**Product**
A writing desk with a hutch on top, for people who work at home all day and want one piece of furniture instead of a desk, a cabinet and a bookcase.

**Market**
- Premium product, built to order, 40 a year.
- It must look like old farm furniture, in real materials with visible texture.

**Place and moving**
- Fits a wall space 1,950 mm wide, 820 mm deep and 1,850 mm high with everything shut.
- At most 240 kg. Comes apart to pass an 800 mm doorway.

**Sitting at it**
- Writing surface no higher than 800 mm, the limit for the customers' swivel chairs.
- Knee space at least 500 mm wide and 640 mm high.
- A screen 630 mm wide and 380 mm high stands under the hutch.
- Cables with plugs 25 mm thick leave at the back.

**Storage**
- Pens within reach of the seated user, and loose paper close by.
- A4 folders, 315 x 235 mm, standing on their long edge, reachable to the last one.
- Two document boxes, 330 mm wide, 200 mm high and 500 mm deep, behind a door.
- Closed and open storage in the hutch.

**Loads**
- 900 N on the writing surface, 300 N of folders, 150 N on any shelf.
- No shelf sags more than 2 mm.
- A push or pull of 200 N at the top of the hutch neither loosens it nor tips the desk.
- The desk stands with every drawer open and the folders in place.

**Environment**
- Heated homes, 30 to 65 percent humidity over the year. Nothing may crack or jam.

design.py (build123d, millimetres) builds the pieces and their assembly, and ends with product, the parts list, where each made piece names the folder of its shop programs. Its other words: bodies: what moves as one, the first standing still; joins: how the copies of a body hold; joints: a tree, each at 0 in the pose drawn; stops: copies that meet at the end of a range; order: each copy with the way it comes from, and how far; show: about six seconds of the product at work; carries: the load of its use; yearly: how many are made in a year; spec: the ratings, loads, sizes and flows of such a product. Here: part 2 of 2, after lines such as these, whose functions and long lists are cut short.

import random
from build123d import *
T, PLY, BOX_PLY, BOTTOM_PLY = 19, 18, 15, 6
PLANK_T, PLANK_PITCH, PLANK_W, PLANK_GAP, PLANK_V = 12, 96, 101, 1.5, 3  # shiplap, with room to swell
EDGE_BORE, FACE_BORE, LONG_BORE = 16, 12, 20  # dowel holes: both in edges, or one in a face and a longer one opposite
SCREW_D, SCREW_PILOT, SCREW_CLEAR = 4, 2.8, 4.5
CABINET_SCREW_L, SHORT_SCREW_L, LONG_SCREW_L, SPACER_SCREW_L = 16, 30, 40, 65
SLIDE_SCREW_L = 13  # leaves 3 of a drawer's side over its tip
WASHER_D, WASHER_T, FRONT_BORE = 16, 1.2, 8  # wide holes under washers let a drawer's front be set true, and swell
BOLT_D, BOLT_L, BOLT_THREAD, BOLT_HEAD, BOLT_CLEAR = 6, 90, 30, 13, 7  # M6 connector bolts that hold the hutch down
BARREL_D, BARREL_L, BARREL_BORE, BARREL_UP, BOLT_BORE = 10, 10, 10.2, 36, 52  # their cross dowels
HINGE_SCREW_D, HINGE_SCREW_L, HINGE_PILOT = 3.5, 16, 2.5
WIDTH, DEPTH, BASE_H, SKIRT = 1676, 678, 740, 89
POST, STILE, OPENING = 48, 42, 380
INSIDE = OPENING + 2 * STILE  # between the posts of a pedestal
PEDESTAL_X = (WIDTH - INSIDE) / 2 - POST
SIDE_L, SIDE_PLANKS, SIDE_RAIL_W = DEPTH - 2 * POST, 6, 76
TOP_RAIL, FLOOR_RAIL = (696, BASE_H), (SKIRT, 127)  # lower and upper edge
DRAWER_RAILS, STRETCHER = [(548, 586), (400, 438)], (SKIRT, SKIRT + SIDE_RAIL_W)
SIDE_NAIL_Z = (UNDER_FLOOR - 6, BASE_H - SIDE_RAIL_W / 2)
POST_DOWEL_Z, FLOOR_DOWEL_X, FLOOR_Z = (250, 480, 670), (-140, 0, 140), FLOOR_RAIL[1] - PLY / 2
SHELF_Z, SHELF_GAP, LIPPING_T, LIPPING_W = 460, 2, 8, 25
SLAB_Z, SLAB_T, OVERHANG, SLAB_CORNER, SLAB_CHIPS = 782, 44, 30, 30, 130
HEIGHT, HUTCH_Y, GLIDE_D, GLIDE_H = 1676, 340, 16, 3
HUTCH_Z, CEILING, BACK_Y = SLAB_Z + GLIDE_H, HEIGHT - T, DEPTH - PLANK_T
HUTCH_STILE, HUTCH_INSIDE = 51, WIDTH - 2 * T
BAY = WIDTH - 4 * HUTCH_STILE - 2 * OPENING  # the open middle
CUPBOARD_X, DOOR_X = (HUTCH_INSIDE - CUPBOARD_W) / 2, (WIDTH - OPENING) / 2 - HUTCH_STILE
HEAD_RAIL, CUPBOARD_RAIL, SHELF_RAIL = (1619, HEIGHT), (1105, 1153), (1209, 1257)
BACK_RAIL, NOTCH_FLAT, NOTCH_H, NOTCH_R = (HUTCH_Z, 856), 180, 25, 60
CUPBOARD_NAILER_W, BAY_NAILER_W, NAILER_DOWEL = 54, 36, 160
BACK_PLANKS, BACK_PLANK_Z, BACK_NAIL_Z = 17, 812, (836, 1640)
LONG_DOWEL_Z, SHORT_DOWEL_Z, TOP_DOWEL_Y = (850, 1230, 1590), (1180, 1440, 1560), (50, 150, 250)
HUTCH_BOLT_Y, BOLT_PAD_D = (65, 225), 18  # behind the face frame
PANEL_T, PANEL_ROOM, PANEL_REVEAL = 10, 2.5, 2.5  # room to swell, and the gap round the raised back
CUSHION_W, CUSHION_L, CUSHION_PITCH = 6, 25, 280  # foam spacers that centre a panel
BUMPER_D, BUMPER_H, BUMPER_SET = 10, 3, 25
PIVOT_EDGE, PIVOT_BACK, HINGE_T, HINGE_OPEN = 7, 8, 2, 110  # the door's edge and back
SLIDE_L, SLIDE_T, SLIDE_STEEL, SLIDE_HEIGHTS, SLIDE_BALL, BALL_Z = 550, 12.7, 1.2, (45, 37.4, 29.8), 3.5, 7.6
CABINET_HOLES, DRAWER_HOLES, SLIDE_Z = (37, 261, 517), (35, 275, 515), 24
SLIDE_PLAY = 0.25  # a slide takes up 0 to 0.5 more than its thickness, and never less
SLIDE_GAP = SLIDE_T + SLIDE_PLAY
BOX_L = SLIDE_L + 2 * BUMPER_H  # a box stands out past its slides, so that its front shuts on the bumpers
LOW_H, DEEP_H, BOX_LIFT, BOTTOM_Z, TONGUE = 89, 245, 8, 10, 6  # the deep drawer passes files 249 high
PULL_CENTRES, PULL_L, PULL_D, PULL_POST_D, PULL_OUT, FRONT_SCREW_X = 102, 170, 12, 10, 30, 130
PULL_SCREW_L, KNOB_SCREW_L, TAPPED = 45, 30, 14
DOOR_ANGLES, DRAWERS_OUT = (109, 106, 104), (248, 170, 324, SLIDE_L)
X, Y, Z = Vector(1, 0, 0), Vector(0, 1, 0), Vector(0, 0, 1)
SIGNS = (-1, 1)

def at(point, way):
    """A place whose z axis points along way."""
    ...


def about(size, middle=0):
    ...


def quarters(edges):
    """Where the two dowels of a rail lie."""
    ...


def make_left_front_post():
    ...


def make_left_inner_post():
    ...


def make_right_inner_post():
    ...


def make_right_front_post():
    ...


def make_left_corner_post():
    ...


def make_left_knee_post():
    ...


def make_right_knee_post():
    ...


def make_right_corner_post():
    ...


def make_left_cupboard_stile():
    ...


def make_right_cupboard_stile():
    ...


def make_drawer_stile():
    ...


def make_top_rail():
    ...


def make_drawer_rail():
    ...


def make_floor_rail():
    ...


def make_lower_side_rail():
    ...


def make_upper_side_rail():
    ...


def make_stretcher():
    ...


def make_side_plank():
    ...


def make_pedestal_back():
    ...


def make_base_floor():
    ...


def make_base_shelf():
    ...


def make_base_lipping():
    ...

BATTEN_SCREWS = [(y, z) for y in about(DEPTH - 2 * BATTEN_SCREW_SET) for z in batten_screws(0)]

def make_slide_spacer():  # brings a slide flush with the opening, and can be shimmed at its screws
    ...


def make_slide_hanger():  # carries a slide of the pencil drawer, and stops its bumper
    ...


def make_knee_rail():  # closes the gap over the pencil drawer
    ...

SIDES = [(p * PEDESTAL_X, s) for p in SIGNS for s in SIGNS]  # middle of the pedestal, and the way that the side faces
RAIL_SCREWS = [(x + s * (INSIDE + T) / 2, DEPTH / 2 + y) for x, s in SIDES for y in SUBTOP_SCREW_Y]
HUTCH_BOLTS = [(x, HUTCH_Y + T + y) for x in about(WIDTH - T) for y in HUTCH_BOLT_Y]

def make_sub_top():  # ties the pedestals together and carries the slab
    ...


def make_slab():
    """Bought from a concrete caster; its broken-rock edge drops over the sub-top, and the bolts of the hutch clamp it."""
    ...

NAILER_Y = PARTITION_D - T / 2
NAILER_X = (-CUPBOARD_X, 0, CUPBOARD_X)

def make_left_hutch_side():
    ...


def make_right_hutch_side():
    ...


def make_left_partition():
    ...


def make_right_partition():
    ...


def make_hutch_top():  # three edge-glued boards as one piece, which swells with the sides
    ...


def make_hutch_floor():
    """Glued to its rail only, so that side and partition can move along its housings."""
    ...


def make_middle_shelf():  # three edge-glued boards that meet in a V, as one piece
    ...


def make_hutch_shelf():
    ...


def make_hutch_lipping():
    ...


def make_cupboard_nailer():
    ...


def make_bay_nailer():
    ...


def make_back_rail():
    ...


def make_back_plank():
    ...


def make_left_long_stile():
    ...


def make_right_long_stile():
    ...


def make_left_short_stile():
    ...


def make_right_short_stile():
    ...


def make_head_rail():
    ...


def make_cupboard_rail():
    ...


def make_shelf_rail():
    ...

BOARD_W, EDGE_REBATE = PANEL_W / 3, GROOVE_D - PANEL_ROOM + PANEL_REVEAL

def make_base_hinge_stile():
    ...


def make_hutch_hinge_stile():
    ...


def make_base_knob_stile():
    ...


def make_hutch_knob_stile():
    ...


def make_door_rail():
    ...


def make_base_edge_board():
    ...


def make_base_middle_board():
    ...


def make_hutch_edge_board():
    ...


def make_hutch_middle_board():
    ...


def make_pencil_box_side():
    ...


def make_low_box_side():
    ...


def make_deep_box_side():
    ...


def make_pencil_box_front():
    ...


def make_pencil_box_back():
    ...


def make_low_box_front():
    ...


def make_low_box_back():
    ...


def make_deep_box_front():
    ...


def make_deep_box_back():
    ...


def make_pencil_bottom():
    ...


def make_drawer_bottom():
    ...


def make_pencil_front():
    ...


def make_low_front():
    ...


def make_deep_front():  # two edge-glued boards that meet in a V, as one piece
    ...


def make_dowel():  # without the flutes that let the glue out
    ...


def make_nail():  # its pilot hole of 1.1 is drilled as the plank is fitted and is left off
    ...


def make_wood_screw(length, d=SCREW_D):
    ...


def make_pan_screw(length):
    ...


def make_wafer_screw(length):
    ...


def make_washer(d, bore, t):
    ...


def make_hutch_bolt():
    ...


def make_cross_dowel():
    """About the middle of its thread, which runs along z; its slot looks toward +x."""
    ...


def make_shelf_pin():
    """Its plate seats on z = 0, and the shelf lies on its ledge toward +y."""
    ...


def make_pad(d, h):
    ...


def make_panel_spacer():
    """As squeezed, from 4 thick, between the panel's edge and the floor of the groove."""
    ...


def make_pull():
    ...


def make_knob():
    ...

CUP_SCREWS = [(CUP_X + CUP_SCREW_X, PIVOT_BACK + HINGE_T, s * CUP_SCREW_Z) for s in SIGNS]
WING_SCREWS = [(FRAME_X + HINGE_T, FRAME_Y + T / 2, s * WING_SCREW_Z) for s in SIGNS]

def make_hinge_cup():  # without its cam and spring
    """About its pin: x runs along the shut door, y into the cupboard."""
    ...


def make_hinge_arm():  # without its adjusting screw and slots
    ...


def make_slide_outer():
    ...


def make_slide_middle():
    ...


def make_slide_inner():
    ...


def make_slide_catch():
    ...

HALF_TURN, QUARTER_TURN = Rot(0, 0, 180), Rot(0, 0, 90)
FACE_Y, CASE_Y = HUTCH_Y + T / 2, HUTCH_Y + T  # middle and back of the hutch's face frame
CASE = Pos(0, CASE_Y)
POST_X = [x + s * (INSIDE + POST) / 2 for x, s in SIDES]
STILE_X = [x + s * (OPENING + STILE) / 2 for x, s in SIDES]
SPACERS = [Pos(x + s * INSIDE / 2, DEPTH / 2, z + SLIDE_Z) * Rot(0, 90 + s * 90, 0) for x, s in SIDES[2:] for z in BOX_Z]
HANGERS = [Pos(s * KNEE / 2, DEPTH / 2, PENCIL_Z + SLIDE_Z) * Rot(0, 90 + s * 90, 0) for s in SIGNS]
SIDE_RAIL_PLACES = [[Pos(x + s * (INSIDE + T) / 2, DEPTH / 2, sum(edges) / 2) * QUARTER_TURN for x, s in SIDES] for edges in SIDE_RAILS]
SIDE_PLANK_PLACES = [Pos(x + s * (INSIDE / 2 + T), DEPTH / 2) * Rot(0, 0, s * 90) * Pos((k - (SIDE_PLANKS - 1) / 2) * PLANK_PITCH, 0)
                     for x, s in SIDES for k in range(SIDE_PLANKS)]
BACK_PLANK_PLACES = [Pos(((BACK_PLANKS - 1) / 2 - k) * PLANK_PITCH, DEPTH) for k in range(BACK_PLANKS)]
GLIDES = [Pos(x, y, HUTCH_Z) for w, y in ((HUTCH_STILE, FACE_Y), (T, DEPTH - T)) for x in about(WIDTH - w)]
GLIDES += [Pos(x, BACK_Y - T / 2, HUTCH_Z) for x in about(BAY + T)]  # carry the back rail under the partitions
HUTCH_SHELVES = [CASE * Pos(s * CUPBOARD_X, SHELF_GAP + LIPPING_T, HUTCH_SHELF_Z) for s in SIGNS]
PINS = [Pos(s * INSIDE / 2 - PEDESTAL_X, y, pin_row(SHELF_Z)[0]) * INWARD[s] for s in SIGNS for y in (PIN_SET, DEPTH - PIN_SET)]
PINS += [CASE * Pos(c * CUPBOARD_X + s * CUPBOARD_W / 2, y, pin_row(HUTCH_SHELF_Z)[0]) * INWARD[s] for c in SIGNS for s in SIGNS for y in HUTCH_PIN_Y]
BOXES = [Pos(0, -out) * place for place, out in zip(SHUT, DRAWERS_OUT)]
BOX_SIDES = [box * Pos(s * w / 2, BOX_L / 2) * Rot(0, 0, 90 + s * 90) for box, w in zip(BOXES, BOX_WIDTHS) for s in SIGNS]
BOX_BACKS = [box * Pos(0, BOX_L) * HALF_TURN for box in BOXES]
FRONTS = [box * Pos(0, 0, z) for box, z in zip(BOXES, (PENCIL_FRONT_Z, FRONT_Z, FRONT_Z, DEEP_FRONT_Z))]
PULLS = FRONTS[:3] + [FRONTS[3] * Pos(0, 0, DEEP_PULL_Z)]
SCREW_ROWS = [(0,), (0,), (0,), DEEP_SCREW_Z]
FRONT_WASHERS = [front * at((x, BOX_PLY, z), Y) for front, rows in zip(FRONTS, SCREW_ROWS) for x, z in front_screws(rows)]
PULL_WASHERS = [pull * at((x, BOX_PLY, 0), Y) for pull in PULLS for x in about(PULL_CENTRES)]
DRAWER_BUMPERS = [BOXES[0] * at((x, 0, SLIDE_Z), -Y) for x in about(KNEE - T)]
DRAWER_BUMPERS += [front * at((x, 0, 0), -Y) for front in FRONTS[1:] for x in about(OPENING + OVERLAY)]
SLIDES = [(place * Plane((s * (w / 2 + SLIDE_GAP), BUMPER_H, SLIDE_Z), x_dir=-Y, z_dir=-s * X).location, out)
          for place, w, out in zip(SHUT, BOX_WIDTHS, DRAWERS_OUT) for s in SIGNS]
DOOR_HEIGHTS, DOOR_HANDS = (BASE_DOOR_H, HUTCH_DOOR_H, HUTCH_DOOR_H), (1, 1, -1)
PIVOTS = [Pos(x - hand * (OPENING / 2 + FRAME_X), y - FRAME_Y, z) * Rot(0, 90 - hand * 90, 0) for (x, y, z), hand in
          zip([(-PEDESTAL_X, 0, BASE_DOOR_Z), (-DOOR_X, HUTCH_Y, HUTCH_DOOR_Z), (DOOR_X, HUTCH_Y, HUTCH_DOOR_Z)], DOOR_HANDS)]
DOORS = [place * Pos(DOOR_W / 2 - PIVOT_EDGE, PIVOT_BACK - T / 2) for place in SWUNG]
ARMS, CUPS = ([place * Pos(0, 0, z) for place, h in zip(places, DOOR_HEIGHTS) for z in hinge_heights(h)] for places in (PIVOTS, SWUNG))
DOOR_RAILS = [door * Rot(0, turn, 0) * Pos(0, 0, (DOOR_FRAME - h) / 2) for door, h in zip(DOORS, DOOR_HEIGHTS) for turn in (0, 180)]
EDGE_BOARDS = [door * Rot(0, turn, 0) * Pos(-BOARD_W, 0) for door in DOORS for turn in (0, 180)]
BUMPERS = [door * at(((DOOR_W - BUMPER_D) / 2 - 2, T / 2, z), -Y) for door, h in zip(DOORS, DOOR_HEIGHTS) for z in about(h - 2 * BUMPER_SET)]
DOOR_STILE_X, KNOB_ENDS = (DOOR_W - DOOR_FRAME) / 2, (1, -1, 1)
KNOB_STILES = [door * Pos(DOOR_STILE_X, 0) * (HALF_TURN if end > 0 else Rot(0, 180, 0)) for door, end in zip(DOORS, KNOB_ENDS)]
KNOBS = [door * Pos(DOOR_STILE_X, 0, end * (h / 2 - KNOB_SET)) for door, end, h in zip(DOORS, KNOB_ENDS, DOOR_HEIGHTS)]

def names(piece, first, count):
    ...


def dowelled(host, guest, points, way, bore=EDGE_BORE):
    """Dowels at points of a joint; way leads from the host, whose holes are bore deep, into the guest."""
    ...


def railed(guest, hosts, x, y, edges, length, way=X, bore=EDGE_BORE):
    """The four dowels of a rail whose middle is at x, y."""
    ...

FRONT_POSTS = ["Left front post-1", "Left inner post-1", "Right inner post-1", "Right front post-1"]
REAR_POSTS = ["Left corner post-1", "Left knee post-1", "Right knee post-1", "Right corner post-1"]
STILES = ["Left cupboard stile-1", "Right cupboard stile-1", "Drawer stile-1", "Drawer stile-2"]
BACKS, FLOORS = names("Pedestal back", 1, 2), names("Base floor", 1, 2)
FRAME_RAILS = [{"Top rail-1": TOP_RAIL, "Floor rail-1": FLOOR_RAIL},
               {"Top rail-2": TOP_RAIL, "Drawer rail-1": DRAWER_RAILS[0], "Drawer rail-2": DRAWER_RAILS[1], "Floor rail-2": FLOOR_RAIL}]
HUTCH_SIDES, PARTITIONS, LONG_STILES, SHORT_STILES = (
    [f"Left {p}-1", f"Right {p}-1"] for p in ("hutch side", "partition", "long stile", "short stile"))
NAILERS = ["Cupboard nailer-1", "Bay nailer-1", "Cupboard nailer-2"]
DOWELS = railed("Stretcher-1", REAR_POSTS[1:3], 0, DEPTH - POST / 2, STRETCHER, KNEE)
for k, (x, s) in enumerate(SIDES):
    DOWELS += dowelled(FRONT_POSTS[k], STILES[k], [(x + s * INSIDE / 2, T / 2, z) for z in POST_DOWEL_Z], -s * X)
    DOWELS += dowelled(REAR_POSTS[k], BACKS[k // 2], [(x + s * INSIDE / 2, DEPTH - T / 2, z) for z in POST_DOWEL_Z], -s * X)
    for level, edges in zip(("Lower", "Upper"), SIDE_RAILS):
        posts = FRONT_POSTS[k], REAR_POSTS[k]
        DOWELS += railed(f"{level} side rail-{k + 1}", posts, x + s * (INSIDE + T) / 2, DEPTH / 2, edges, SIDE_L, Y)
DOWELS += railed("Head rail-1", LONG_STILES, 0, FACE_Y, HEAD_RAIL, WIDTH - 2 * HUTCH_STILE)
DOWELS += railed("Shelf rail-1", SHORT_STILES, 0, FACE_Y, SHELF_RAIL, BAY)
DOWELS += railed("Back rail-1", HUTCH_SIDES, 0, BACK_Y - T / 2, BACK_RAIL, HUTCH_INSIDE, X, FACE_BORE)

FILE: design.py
for k, s in enumerate(SIGNS):
    for name, edges in FRAME_RAILS[k].items():
        DOWELS += railed(name, STILES[2 * k:2 * k + 2], s * PEDESTAL_X, T / 2, edges, OPENING)
    DOWELS += dowelled(f"Floor rail-{k + 1}", FLOORS[k], [(s * PEDESTAL_X + x, T, FLOOR_Z) for x in FLOOR_DOWEL_X], Y, FACE_BORE)
    DOWELS += railed(f"Cupboard rail-{k + 1}", (SHORT_STILES[k], LONG_STILES[k])[::s], s * DOOR_X, FACE_Y, CUPBOARD_RAIL, OPENING)
    DOWELS += dowelled("Head rail-1", SHORT_STILES[k], [(x, FACE_Y, HEAD_RAIL[0]) for x in quarters(about(HUTCH_STILE, s * (BAY + HUTCH_STILE) / 2))], -Z)
    DOWELS += dowelled(LONG_STILES[k], HUTCH_SIDES[k], [(s * (WIDTH - T) / 2, CASE_Y, z) for z in LONG_DOWEL_Z], Y, FACE_BORE)
    DOWELS += dowelled(SHORT_STILES[k], PARTITIONS[k], [(s * (BAY + T) / 2, CASE_Y, z) for z in SHORT_DOWEL_Z], Y, FACE_BORE)
    DOWELS += dowelled(HUTCH_SIDES[k], "Hutch top-1", [(s * HUTCH_INSIDE / 2, CASE_Y + y, HEIGHT - T / 2) for y in TOP_DOWEL_Y], -s * X, FACE_BORE)
    DOWELS += dowelled("Hutch top-1", PARTITIONS[k], [(s * (BAY + T) / 2, CASE_Y + y, CEILING) for y in TOP_DOWEL_Y], -Z, FACE_BORE)
for name, x in zip(NAILERS, NAILER_X):
    DOWELS += dowelled("Hutch top-1", name, [(x + s * NAILER_DOWEL, BACK_Y - T / 2, CEILING) for s in SIGNS], -Z, FACE_BORE)

if __name__ == "__main__":
    slide_screw, cabinet_screw, short_screw = map(make_wafer_screw, (SLIDE_SCREW_L, CABINET_SCREW_L, SHORT_SCREW_L))
    long_screw, spacer_screw = make_wood_screw(LONG_SCREW_L), make_wood_screw(SPACER_SCREW_L)
    hinge_screw, pull_screw, knob_screw = make_wood_screw(HINGE_SCREW_L, HINGE_SCREW_D), make_pan_screw(PULL_SCREW_L), make_pan_screw(KNOB_SCREW_L)

    def copies(piece, places):
        return [place * piece for place in places]

    def in_frame(x, y, edges):
        return Pos(x, y + T / 2, sum(edges) / 2)

    assembly = Compound(children=[
        Pos(POST_X[0], POST / 2) * make_left_front_post(),  # Left front post-1
        Pos(POST_X[1], POST / 2) * make_left_inner_post(),  # Left inner post-1
        Pos(POST_X[2], POST / 2) * make_right_inner_post(),  # Right inner post-1
        Pos(POST_X[3], POST / 2) * make_right_front_post(),  # Right front post-1
        Pos(POST_X[0], DEPTH - POST / 2) * HALF_TURN * make_left_corner_post(),  # Left corner post-1
        Pos(POST_X[1], DEPTH - POST / 2) * HALF_TURN * make_left_knee_post(),  # Left knee post-1
        Pos(POST_X[2], DEPTH - POST / 2) * HALF_TURN * make_right_knee_post(),  # Right knee post-1
        Pos(POST_X[3], DEPTH - POST / 2) * HALF_TURN * make_right_corner_post(),  # Right corner post-1
        Pos(STILE_X[0], T / 2) * make_left_cupboard_stile(),  # Left cupboard stile-1
        Pos(STILE_X[1], T / 2) * make_right_cupboard_stile(),  # Right cupboard stile-1
        *copies(make_drawer_stile(), [Pos(STILE_X[2], T / 2), Pos(STILE_X[3], T / 2) * HALF_TURN]),  # Drawer stile
        *copies(make_top_rail(), [in_frame(s * PEDESTAL_X, 0, TOP_RAIL) for s in SIGNS]),  # Top rail
        *copies(make_floor_rail(), [in_frame(s * PEDESTAL_X, 0, FLOOR_RAIL) for s in SIGNS]),  # Floor rail
        *copies(make_drawer_rail(), [in_frame(PEDESTAL_X, 0, edges) for edges in DRAWER_RAILS]),  # Drawer rail
        *copies(make_lower_side_rail(), SIDE_RAIL_PLACES[0]),  # Lower side rail
        *copies(make_upper_side_rail(), SIDE_RAIL_PLACES[1]),  # Upper side rail
        *copies(make_side_plank(), SIDE_PLANK_PLACES),  # Side plank
        Pos(0, DEPTH - POST / 2, sum(STRETCHER) / 2) * make_stretcher(),  # Stretcher-1
        *copies(make_pedestal_back(), [Pos(s * PEDESTAL_X, DEPTH - T / 2) for s in SIGNS]),  # Pedestal back
        *copies(make_base_floor(), [Pos(s * PEDESTAL_X, DEPTH / 2, FLOOR_RAIL[1]) for s in SIGNS]),  # Base floor
        Pos(-PEDESTAL_X, DEPTH / 2, SHELF_Z) * make_base_shelf(),  # Base shelf-1
        Pos(-PEDESTAL_X, T + SHELF_GAP + LIPPING_T, SHELF_Z) * make_base_lipping(),  # Base lipping-1
        *copies(make_slide_spacer(), SPACERS),  # Slide spacer
        *copies(make_slide_hanger(), HANGERS),  # Slide hanger
        Pos(0, T / 2, BASE_H - T / 2) * make_knee_rail(),  # Knee rail-1
        Pos(0, 0, BASE_H) * make_sub_top(),  # Sub top-1
        Pos() * make_slab(),  # Slab-1
        CASE * Pos((T - WIDTH) / 2, 0) * make_left_hutch_side(),  # Left hutch side-1
        CASE * Pos((WIDTH - T) / 2, 0) * make_right_hutch_side(),  # Right hutch side-1
        CASE * Pos(-(BAY + T) / 2, 0) * make_left_partition(),  # Left partition-1
        CASE * Pos((BAY + T) / 2, 0) * make_right_partition(),  # Right partition-1
        CASE * Pos(0, 0, CEILING) * make_hutch_top(),  # Hutch top-1
        *copies(make_hutch_floor(), [CASE * Pos(s * CUPBOARD_X, 0, CUPBOARD_RAIL[1]) for s in SIGNS]),  # Hutch floor
        CASE * Pos(0, 0, SHELF_RAIL[1]) * make_middle_shelf(),  # Middle shelf-1
        *copies(make_hutch_shelf(), HUTCH_SHELVES),  # Hutch shelf
        *copies(make_hutch_lipping(), HUTCH_SHELVES),  # Hutch lipping
        *copies(make_cupboard_nailer(), [CASE * Pos(x, NAILER_Y, CEILING) for x in NAILER_X[::2]]),  # Cupboard nailer
        CASE * Pos(0, NAILER_Y, CEILING) * make_bay_nailer(),  # Bay nailer-1
        in_frame(0, BACK_Y - T, BACK_RAIL) * make_back_rail(),  # Back rail-1
        *copies(make_back_plank(), BACK_PLANK_PLACES),  # Back plank
        Pos((HUTCH_STILE - WIDTH) / 2, FACE_Y) * make_left_long_stile(),  # Left long stile-1
        Pos((WIDTH - HUTCH_STILE) / 2, FACE_Y) * make_right_long_stile(),  # Right long stile-1
        Pos(-(BAY + HUTCH_STILE) / 2, FACE_Y) * make_left_short_stile(),  # Left short stile-1
        Pos((BAY + HUTCH_STILE) / 2, FACE_Y) * make_right_short_stile(),  # Right short stile-1
        in_frame(0, HUTCH_Y, HEAD_RAIL) * make_head_rail(),  # Head rail-1
        *copies(make_cupboard_rail(), [in_frame(s * DOOR_X, HUTCH_Y, CUPBOARD_RAIL) for s in SIGNS]),  # Cupboard rail
        in_frame(0, HUTCH_Y, SHELF_RAIL) * make_shelf_rail(),  # Shelf rail-1
        *copies(make_pad(GLIDE_D, GLIDE_H), GLIDES),  # Glide
        *copies(make_washer(BOLT_PAD_D, BOLT_CLEAR, GLIDE_H), [Pos(x, y, SLAB_Z) for x, y in HUTCH_BOLTS]),  # Bolt pad

        *copies(make_cross_dowel(), [Pos(x, y, HUTCH_Z + BARREL_UP) * Rot(0, 0, 180 * (x < 0)) for x, y in HUTCH_BOLTS]),  # Cross dowel

        *copies(make_hutch_bolt(), [at((x, y, BASE_H), -Z) for x, y in HUTCH_BOLTS]),  # Hutch bolt
        DOORS[0] * Pos(-DOOR_STILE_X, 0) * make_base_hinge_stile(),  # Base hinge stile-1
        *copies(make_hutch_hinge_stile(), [door * Pos(-DOOR_STILE_X, 0) for door in DOORS[1:]]),  # Hutch hinge stile
        KNOB_STILES[0] * make_base_knob_stile(),  # Base knob stile-1
        *copies(make_hutch_knob_stile(), KNOB_STILES[1:]),  # Hutch knob stile
        *copies(make_door_rail(), DOOR_RAILS),  # Door rail
        *copies(make_base_edge_board(), EDGE_BOARDS[:2]),  # Base edge board
        *copies(make_hutch_edge_board(), EDGE_BOARDS[2:]),  # Hutch edge board
        DOORS[0] * make_base_middle_board(),  # Base middle board-1
        *copies(make_hutch_middle_board(), DOORS[1:]),  # Hutch middle board
        *copies(make_panel_spacer(), [board * Pos(-(BOARD_W + PANEL_ROOM) / 2, 0, z) for board in EDGE_BOARDS for z in about(CUSHION_PITCH)]),  # Panel spacer
        *copies(make_pad(BUMPER_D, BUMPER_H), BUMPERS + DRAWER_BUMPERS),  # Bumper
        *copies(make_knob(), [place * at((0, -T / 2, 0), -Y) for place in KNOBS]),  # Knob
        *copies(knob_screw, [place * at((0, T / 2, 0), Y) for place in KNOBS]),  # Knob screw
        *copies(make_hinge_cup(), CUPS),  # Hinge cup
        *copies(make_hinge_arm(), ARMS),  # Hinge arm
        *copies(hinge_screw, [place * at(p, Y) for place in CUPS for p in CUP_SCREWS]),  # Hinge screw
        *copies(hinge_screw, [place * at(p, X) for place in ARMS for p in WING_SCREWS]),  # Hinge screw
        *copies(make_pencil_box_side(), BOX_SIDES[:2]),  # Pencil box side
        *copies(make_low_box_side(), BOX_SIDES[2:6]),  # Low box side
        *copies(make_deep_box_side(), BOX_SIDES[6:]),  # Deep box side
        BOXES[0] * make_pencil_box_front(),  # Pencil box front-1
        *copies(make_low_box_front(), BOXES[1:3]),  # Low box front
        BOXES[3] * make_deep_box_front(),  # Deep box front-1
        BOX_BACKS[0] * make_pencil_box_back(),  # Pencil box back-1
        *copies(make_low_box_back(), BOX_BACKS[1:3]),  # Low box back
        BOX_BACKS[3] * make_deep_box_back(),  # Deep box back-1
        BOXES[0] * Pos(0, BOX_L / 2, BOTTOM_Z) * make_pencil_bottom(),  # Pencil bottom-1
        *copies(make_drawer_bottom(), [box * Pos(0, BOX_L / 2, BOTTOM_Z) for box in BOXES[1:]]),  # Drawer bottom
        FRONTS[0] * make_pencil_front(),  # Pencil front-1
        *copies(make_low_front(), FRONTS[1:3]),  # Low front
        FRONTS[3] * make_deep_front(),  # Deep front-1
        *copies(make_pull(), [place * Pos(0, -T) for place in PULLS]),  # Pull
        *copies(make_washer(WASHER_D, 4.3, WASHER_T), PULL_WASHERS + FRONT_WASHERS),  # Front washer
        *copies(pull_screw, [place * Pos(0, 0, WASHER_T) for place in PULL_WASHERS]),  # Pull screw
        *copies(short_screw, [place * Pos(0, 0, WASHER_T) for place in FRONT_WASHERS]),  # Short screw
        *copies(make_slide_outer(), [place for place, out in SLIDES]),  # Slide outer
        *copies(make_slide_middle(), [place * Pos(out / 2, 0) for place, out in SLIDES]),  # Slide middle
        *copies(make_slide_catch(), [place * Pos(out / 2, 0) for place, out in SLIDES]),  # Slide catch
        *copies(make_slide_inner(), [place * Pos(out, 0, SLIDE_PLAY) for place, out in SLIDES]),  # Slide inner
        *copies(cabinet_screw, [place * Pos(-x, 0, SLIDE_STEEL) for place, out in SLIDES for x in CABINET_HOLES]),  # Cabinet screw
        *copies(slide_screw, [place * at((out - x, 0, SLIDE_GAP - SLIDE_STEEL), -Z) for place, out in SLIDES for x in DRAWER_HOLES]),  # Slide screw
        *copies(long_screw, [Pos(x, y, BASE_H + PLY) for x, y in RAIL_SCREWS]),  # Long screw
        *copies(long_screw, [place * at((T, y, z), X) for place in HANGERS for y, z in BATTEN_SCREWS]),  # Long screw
        *copies(spacer_screw, [place * at((STILE, y, z), X) for place in SPACERS for y, z in BATTEN_SCREWS]),  # Spacer screw
        *copies(make_shelf_pin(), PINS),  # Shelf pin
        *copies(make_nail(), [place * at((0, -PLANK_T, z), -Y) for place in SIDE_PLANK_PLACES for z in SIDE_NAIL_Z]),  # Nail
        *copies(make_nail(), [place * at((0, 0, z), Y) for place in BACK_PLANK_PLACES for z in BACK_NAIL_Z]),  # Nail
        *copies(make_dowel(), [place for host, guest, place in DOWELS]),  # Dowel
    ])


# ---- Product

def made(material, finish, *pieces):
    return {name: {"folder": name.lower().replace(" ", "_"), "material": material, "finish": finish} for name in pieces}


def unit(title, material, finish, grams, **more):
    return {"bought": title, "material": material, "finish": finish, "grams": grams, **more}


def tapped(points, way):
    return [{"male": False, "d": SCREW_D, "pitch": 0.7, "from": p, "to": Vector(p) + way * TAPPED} for p in points]


def wafer_screw(length, finish):
    thread = {"male": True, "d": SCREW_D, "pitch": -1.8, "from": [0, 0, 0], "to": [0, 0, -length]}
    return unit(f"wafer-head wood screw {SCREW_D} x {length}, cross recess", "zinc steel", finish, round(0.4 + 0.07 * length, 1), threads=[thread])


def put(pieces, way=None, travel=60):
    return {"put": [pieces] if isinstance(pieces, str) else pieces, **({"from": way, "travel": travel} if way else {})}


def pegged(pieces, onto, way, travel=60):
    """The dowels between pieces and what they go onto, and then the pieces."""
    pegs = [f"Dowel-{k + 1}" for k, (a, b, _) in enumerate(DOWELS) if (a in pieces and b in onto) or (b in pieces and a in onto)]
    return [put(pegs, way, travel), put(pieces, way, travel)]


def in_a_row(group, way, *rows):
    """A flat frame that is dowelled together row by row."""
    return {"group": group, "steps": [put(rows[0]), *[step for last, row in zip(rows, rows[1:]) for step in pegged(row, last, way)]]}


def members(group):
    return [name for step in group["steps"] for name in step.get("put") or members(step) if name[0] != "@"]


joins = [[a, b, "glue"] for a, b in dict.fromkeys((a, b) for a, b, _ in DOWELS)]
joins += [[f"Dowel-{k + 1}", name, "glue"] for k, (a, b, _) in enumerate(DOWELS) for name in (a, b)]
joins += [["Knee rail-1", "Sub top-1", "glue"], ["Head rail-1", "Hutch top-1", "glue"]]
joins += [["Slab-1", "Sub top-1", "rests"]]
joins += [["Middle shelf-1", name, "glue"] for name in ("Shelf rail-1", *PARTITIONS)]
joins += [[FLOORS[k // 2], name, "glue"] for k, name in enumerate(names("Lower side rail", 1, 4))]
joins += [[f"Hutch floor-{k}", f"Cupboard rail-{k}", "glue"] for k in (1, 2)]
joins += [[glide, name, "glue"] for glide, name in zip(names("Glide", 1, 6), LONG_STILES + HUTCH_SIDES + ["Back rail-1"] * 2)]
joins += [[pad, HUTCH_SIDES[k // 2], "glue"] for k, pad in enumerate(names("Bolt pad", 1, 4))]
# A plank is nailed, and glued along its middle third only, so that its edges can move; the joins name whole faces
joins += [[name, f"{level} side rail-{k // SIDE_PLANKS + 1}", "glue"]
          for k, name in enumerate(names("Side plank", 1, 4 * SIDE_PLANKS)) for level in ("Lower", "Upper")]
for name, place in zip(names("Back plank", 1, BACK_PLANKS), BACK_PLANK_PLACES):
    x = place.position.X
    joins += [[name, "Back rail-1", "glue"], [name, NAILERS[1 + (x > BAY / 2) - (x < -BAY / 2)], "glue"]]
# The notched base shelf passes the upper side rails tilted
tilted = {"turn": {"at": [SHELF_GAP - INSIDE / 2 - PEDESTAL_X, 0, SHELF_Z], "axis": -Y, "angle": 30}, "path": [25 * X, 400 * Z]}
shelves = []
for k, name in enumerate(("Base {}-1", "Hutch {}-1", "Hutch {}-2")):
    board, strip, pins = name.format("shelf"), name.format("lipping"), names("Shelf pin", 4 * k + 1, 4)
    joins += [[strip, board, "glue"], *[[board, pin, "rests"] for pin in pins]]
    shelves.append([put(pins[:2], X, 20), put(pins[2:], -X, 20), {"group": f"shelf {k + 1}", "steps": [put(board), put(strip, -Y)]},
                    {"put": [f"@shelf {k + 1}"], **({"path": [10 * Z, 400 * Y]} if k else tilted)}])

# Base: sides and face frames are glued up flat; the second side closes a pedestal on six dowels
pedestals, rails_on = [], []
for k, name in enumerate(("cupboard", "drawer")):
    first, second = (in_a_row(f"side {j + 1}", Y, [FRONT_POSTS[j]], [f"Lower side rail-{j + 1}", f"Upper side rail-{j + 1}"], [REAR_POSTS[j]])
                     for j in (2 * k, 2 * k + 1))
    frame = in_a_row(f"{name} frame", X, [STILES[2 * k]], list(FRAME_RAILS[k]), [STILES[2 * k + 1]])
    frame["steps"] += pegged([FLOORS[k]], FRAME_RAILS[k], Y)
    middle = [*members(frame), BACKS[k]]
    pedestals.append({"group": f"{name} pedestal", "steps": [
        first, put("@" + first["group"]), frame, pegged(middle, members(first), X)[0], put("@" + frame["group"], X), put(BACKS[k], X),
        second, pegged(members(second), middle, X)[0], put("@" + second["group"], X)]})
for k, (place, out) in enumerate(SLIDES):  # the middle rail is run home, so that the screws pass through its holes
    runner, inward = [f"Slide middle-{k + 1}", f"Slide catch-{k + 1}"], Plane(place).z_dir
    rails_on += [put([f"Slide outer-{k + 1}", *runner], inward),
                 {**put(names("Cabinet screw", 3 * k + 1, 3), inward), "aside": {n: out / 2 * Y for n in runner}}]
order = [pedestals[0], put("@cupboard pedestal"), *pegged(["Stretcher-1"], REAR_POSTS[:2], X),
         pedestals[1], pegged(REAR_POSTS[2:], ["Stretcher-1"], X)[0], put("@drawer pedestal", X)]
for k, s in enumerate(SIGNS):
    order += [put(names("Slide spacer", 3 * k + 1, 3), -s * X), put(names("Spacer screw", 12 * k + 1, 12), -s * X, 80)]
order += rails_on[4:]  # while the pedestal's sides and top are open
for k, (x, s) in enumerate(SIDES):
    order += [put(name, s * X) for name in names("Side plank", SIDE_PLANKS * k + 1, SIDE_PLANKS)]
    order += [put(names("Nail", 2 * SIDE_PLANKS * k + 1, 2 * SIDE_PLANKS), s * X)]
for k, s in enumerate(SIGNS):
    order += [put(f"Slide hanger-{k + 1}", -s * X), put(names("Long screw", 4 * k + 9, 4), -s * X)]
order += [*rails_on[:4], *shelves[0], {"group": "sub-top", "steps": [put("Sub top-1"), put("Knee rail-1", -Z)]},
          put("@sub-top", Z), put(names("Long screw", 1, 8), Z)]

# Hutch
face_frame = {"group": "face frame", "steps": [
    put("Shelf rail-1"), *pegged(SHORT_STILES[:1], ["Shelf rail-1"], -X), *pegged(SHORT_STILES[1:], ["Shelf rail-1"], X),
    *pegged(["Head rail-1"], SHORT_STILES, Z)]}
hutch = [put("Hutch top-1"), *pegged(PARTITIONS, ["Hutch top-1"], -Z), *pegged(NAILERS, ["Hutch top-1"], -Z, 600),
         put("Middle shelf-1", -Y, 400), *pegged(HUTCH_SIDES[:1], ["Hutch top-1"], -X), *pegged(["Back rail-1"], HUTCH_SIDES[:1], X),
         *pegged(HUTCH_SIDES[1:], ["Hutch top-1", "Back rail-1"], X), put(names("Hutch floor", 1, 2), -Y, 400)]
for k, s in enumerate(SIGNS):
    face_frame["steps"] += [*pegged([f"Cupboard rail-{k + 1}"], SHORT_STILES, s * X),
                            *pegged([LONG_STILES[k]], ["Head rail-1", f"Cupboard rail-{k + 1}"], s * X)]
hutch += [face_frame, pegged(LONG_STILES + SHORT_STILES, HUTCH_SIDES + PARTITIONS, -Y)[0], put("@face frame", -Y), *shelves[1], *shelves[2],
          *[put(name, Y) for name in names("Back plank", 1, BACK_PLANKS)], put(names("Nail", 8 * SIDE_PLANKS + 1, 2 * BACK_PLANKS), Y),
          put(names("Glide", 1, 6) + names("Bolt pad", 1, 4), -Z), put(names("Cross dowel", 1, 2), -X), put(names("Cross dowel", 3, 2), X)]
order += [put("Slab-1", Z), {"group": "hutch", "steps": hutch}, put("@hutch", Z), put(names("Hutch bolt", 1, 4), -Z, 100)]

# Drawers
bodies, joints, stops = {"case": []}, [], []
DRAWERS = {"pencil drawer": ("Pencil box {}-1", names("Pencil box side", 1, 2), "Pencil bottom-1", "Pencil front-1"),
           "top drawer": ("Low box {}-1", names("Low box side", 1, 2), "Drawer bottom-1", "Low front-1"),
           "middle drawer": ("Low box {}-2", names("Low box side", 3, 2), "Drawer bottom-2", "Low front-2"),
           "deep drawer": ("Deep box {}-1", names("Deep box side", 1, 2), "Drawer bottom-3", "Deep front-1")}
for k, (name, (end, sides, bottom, front)) in enumerate(DRAWERS.items()):
    ends, out, screws = [end.format("front"), end.format("back")], DRAWERS_OUT[k], 2 * len(SCREW_ROWS[k])
    middles, catches = names("Slide middle", 2 * k + 1, 2), names("Slide catch", 2 * k + 1, 2)
    bumpers = names("Bumper", len(BUMPERS) + 2 * k + 1, 2)
    washers = names("Front washer", 2 * k + 1, 2) + names("Front washer", len(PULL_WASHERS) + 2 * k + 1, screws)
    box = {"group": name, "steps": [
        put(sides[0]), put(ends, X), put(bottom, X, 600), put(sides[1], X), put(front, -Y), put(washers, Y),
        put(names("Short screw", 2 * k + 1, screws), Y), put(f"Pull-{k + 1}", -Y), put(names("Pull screw", 2 * k + 1, 2), Y), put(bumpers, Y)]}
    for j, s in zip((2 * k, 2 * k + 1), SIGNS):
        box["steps"] += [put(f"Slide inner-{j + 1}", s * X), put(names("Slide screw", 3 * j + 1, 3), s * X)]
    order += [box, {**put("@" + name, -Y, 600), "aside": {catch: 6.5 * Z for catch in catches}}]
    joins += [[side, other, "glue"] for side in sides for other in (*ends, bottom)] + [[bumper, front, "glue"] for bumper in bumpers]
    left, right = f"{name} left runner", f"{name} right runner"
    bodies.update({left: [middles[0], catches[0]], right: [middles[1], catches[1]], name: members(box)})
    for on, moves, j in (("case", left, 2 * k), (left, name, 2 * k), ("case", right, 2 * k + 1)):
        joints.append({"name": moves, "type": "slide", "on": on, "moves": moves, "at": SLIDES[j][0].position, "axis": -Y,
                       "range": [-out / 2, (SLIDE_L - out) / 2]})
    joints[-2]["after"] = {left: -out / 2, right: -out / 2}  # with both runners home, the drawer shuts on its bumpers
    joints[-1]["after"] = {name: SLIDE_L / 2 - out}  # a middle rail is free from end to end when the drawer is half out
    stops += [{"joint": left, "at": (SLIDE_L - out) / 2, "between": [middles[0], f"Slide outer-{2 * k + 1}"]},
              {"joint": name, "at": -out / 2, "between": [bumpers[0], STILES[2] if k else "Slide hanger-1"]},
              {"joint": name, "at": (SLIDE_L - out) / 2, "between": [f"Slide inner-{2 * k + 1}", catches[0]]}]

# Doors, which the spring and cam in each hinge hold shut or open
for k, (name, part) in enumerate({"base door": "Base {}-1", "left door": "Hutch {}-1", "right door": "Hutch {}-2"}.items()):
    hinged, free, board = (part.format(p) for p in ("hinge stile", "knob stile", "middle board"))
    rails, cups, arms, bumpers = (names(p, 2 * k + 1, 2) for p in ("Door rail", "Hinge cup", "Hinge arm", "Bumper"))
    edges, spacers = names("Hutch edge board", 2 * k - 1, 2) if k else names("Base edge board", 1, 2), names("Panel spacer", 4 * k + 1, 4)
    across, back, hand = Plane(DOORS[k]).x_dir, Plane(DOORS[k]).y_dir, DOOR_HANDS[k]
    panel = {"group": f"{name} panel", "steps": [put(board), put(edges, back), put(spacers, back)]}
    door = {"group": name, "steps": [
        put(hinged), put(rails, across), panel, put(f"@{name} panel", across, 400), put(free, across),
        put(f"Knob-{k + 1}", -back), put(f"Knob screw-{k + 1}", back), put(bumpers, back), put(cups + arms, back),
        put(names("Hinge screw", 4 * k + 1, 4), back)]}
    order += [door, {"put": ["@" + name], "path": [hand * 5 * X, -100 * Y]}, put(names("Hinge screw", 4 * (k + 3) + 1, 4), hand * X)]
    joins += [[r, s, "glue"] for r in rails for s in (hinged, free)] + [[bumper, free, "glue"] for bumper in bumpers]
    joins += [[edge, other, "glue"] for j, edge in enumerate(edges) for other in (board, *spacers[2 * j:2 * j + 2])]
    bodies[name] = [n for n in members(door) if n not in arms]
    joints.append({"name": name, "type": "hinge", "on": "case", "moves": name, "at": PIVOTS[k].position, "axis": -hand * Z,
                   "range": [-DOOR_ANGLES[k], HINGE_OPEN - DOOR_ANGLES[k]], "holds_by": [cups[0], arms[0]]})
    stops += [{"joint": name, "at": -DOOR_ANGLES[k], "between": [bumpers[0], [STILES[1], *SHORT_STILES][k]]},
              {"joint": name, "at": HINGE_OPEN - DOOR_ANGLES[k], "between": [cups[0], arms[0]]}]

SLIDE = "black full-extension drawer slide 45 x 550 on balls, with release catch and hold-in detent, 40 kg"
HINGE = "compact face-frame cup hinge 35 mm, 12 mm overlay, self-closing, 110 deg"
shut = {joint["name"]: joint["range"][0] for joint in joints}
product = {
    "name": "Barnwood desk with hutch and concrete top",
    "yearly": 40,
    "pieces": {
        **made("oak", "#5f5049 oak", "Left front post", "Left inner post", "Right inner post", "Right front post", "Left corner post",
               "Left knee post", "Right knee post", "Right corner post", "Lower side rail", "Side plank", "Stretcher", "Back plank",
               "Left partition", "Right partition", "Middle shelf", "Bay nailer"),
        **made("oak", "#987a5c oak", "Left cupboard stile", "Right cupboard stile", "Drawer stile", "Top rail", "Floor rail",
               "Drawer rail", "Knee rail", "Left hutch side", "Right hutch side", "Hutch top", "Back rail",
               "Left long stile", "Right long stile", "Left short stile", "Right short stile", "Head rail", "Cupboard rail", "Shelf rail"),
        **made("oak", "#80604a oak", "Deep front"),
        **made("oak", "oak", "Upper side rail", "Slide spacer", "Slide hanger", "Base lipping", "Hutch lipping",
               "Base hinge stile", "Hutch hinge stile", "Base knob stile", "Hutch knob stile", "Door rail", "Base edge board",
               "Base middle board", "Hutch edge board", "Hutch middle board", "Pencil front", "Low front"),
        **made("plywood", "plywood", "Pedestal back", "Base floor", "Base shelf", "Sub top", "Cupboard nailer", "Hutch floor", "Hutch shelf"),
        **made("plywood", "#a8915e plywood", "Pencil box side", "Low box side", "Deep box side", "Pencil box front", "Pencil box back", "Low box front",
               "Low box back", "Deep box front", "Deep box back", "Pencil bottom", "Drawer bottom"),
        # The slab is no stock part: a concrete shop casts it to this drawing
        "Slab": unit("cast concrete worktop 1736 x 708 x 24, glass-fibre reinforced, rock edge dropped to 44, four holes 10",
                     "concrete", "#4f4c47 stone", 64000),
        "Slide outer": unit(SLIDE, "zinc steel", "blackened steel", 295),
        "Slide middle": unit(SLIDE, "zinc steel", "blackened steel", 280),
        "Slide catch": unit(SLIDE, "acetal (POM)", "black plastic", 0.4),
        "Slide inner": unit(SLIDE, "zinc steel", "blackened steel", 223),
        "Hinge cup": unit(HINGE, "mild steel", "nickel-plated steel", 19),
        "Hinge arm": unit(HINGE, "mild steel", "nickel-plated steel", 25),
        "Pull": unit("bar pull 170 long, 102 centres, M4", "mild steel", "black paint", 180,
                     threads=tapped([(x, 0, 0) for x in about(PULL_CENTRES)], -Y)),
        "Knob": unit("round cabinet knob 30, M4", "zinc", "black paint", 55, threads=tapped([(0, 0, 0)], Z)),
        "Shelf pin": unit("angle shelf pin 5 mm, ledge 10 x 12, 15 kg", "mild steel", "nickel", 4.7),
        "Dowel": unit("wood dowel 8 x 30, beech, fluted", "beech", "beech", 1),
        "Nail": unit("nail 1.4 x 25, lost head 2.1, steel", "mild steel wire", "bright steel", 0.3),
        "Glide": unit("self-adhesive furniture glide 16 x 3", "PA6", "white plastic", 0.6),
        "Bolt pad": unit("self-adhesive spacer washer 18 x 7 x 3", "PA6", "black plastic", 0.7),
        "Hutch bolt": unit("furniture connector bolt M6 x 90, head 13, 4 mm hex socket", "zinc steel", "blackened steel", 17,
                           threads=[{"male": True, "d": BOLT_D, "pitch": 1, "from": [0, 0, -BOLT_L], "to": [0, 0, BOLT_THREAD - BOLT_L]}]),
        "Cross dowel": unit("bronzed cross dowel M6, 10 x 10", "mild steel S235", "bronze", 4.2,
                            threads=[{"male": False, "d": BOLT_D, "pitch": 1, "from": -BARREL_D / 2 * Z, "to": BARREL_D / 2 * Z}]),
        "Front washer": unit("large or penny washer M4, 16 x 1.2, zinc steel", "mild steel", "zinc steel", 1.8),
        "Panel spacer": unit("self-adhesive foam panel spacer 6 x 4 x 25", "foam", "black foam", 0.1),
        "Bumper": {"bought": f"FOOT {BUMPER_D}x{BUMPER_H}", "finish": "clear"},
        "Slide screw": wafer_screw(SLIDE_SCREW_L, "blackened steel"),
        "Cabinet screw": wafer_screw(CABINET_SCREW_L, "blackened steel"),
        "Short screw": wafer_screw(SHORT_SCREW_L, "zinc steel"),
        "Spacer screw": {"bought": f"WOOD {SCREW_D}x{SPACER_SCREW_L}"},
        "Long screw": {"bought": f"WOOD {SCREW_D}x{LONG_SCREW_L}"},
        "Hinge screw": {"bought": f"WOOD {HINGE_SCREW_D}x{HINGE_SCREW_L}"},
        "Pull screw": {"bought": f"ISO7045 M4x{PULL_SCREW_L}"},
        "Knob screw": {"bought": f"ISO7045 M4x{KNOB_SCREW_L}"}},
    "bodies": bodies, "joins": joins, "joints": joints, "stops": stops, "order": order,
    "show": [{"move": {name: value for name, value in shut.items() if "drawer" in name}, "seconds": 1.5},
             {"move": {name: value for name, value in shut.items() if "door" in name}, "seconds": 1.5},
             {"move": {name: 0 for name in shut if "door" in name}, "seconds": 1.5},
             {"move": {name: 0 for name in shut if "drawer" in name}, "seconds": 1.5}],
    "carries": [{"on": ["Slab-1"], "newtons": 900}, {"on": ["Drawer bottom-3"], "newtons": 300},
                *[{"on": [name], "newtons": 150} for name in ("Base shelf-1", *names("Hutch shelf", 1, 2), *names("Hutch floor", 1, 2), "Middle shelf-1")]],
    "spec": {"grams": 215000, "size": [None, None, HEIGHT],
             "loads": [{"on": "Head rail-1", "newtons": 200, "way": way} for way in (Y, -Y)]},
}
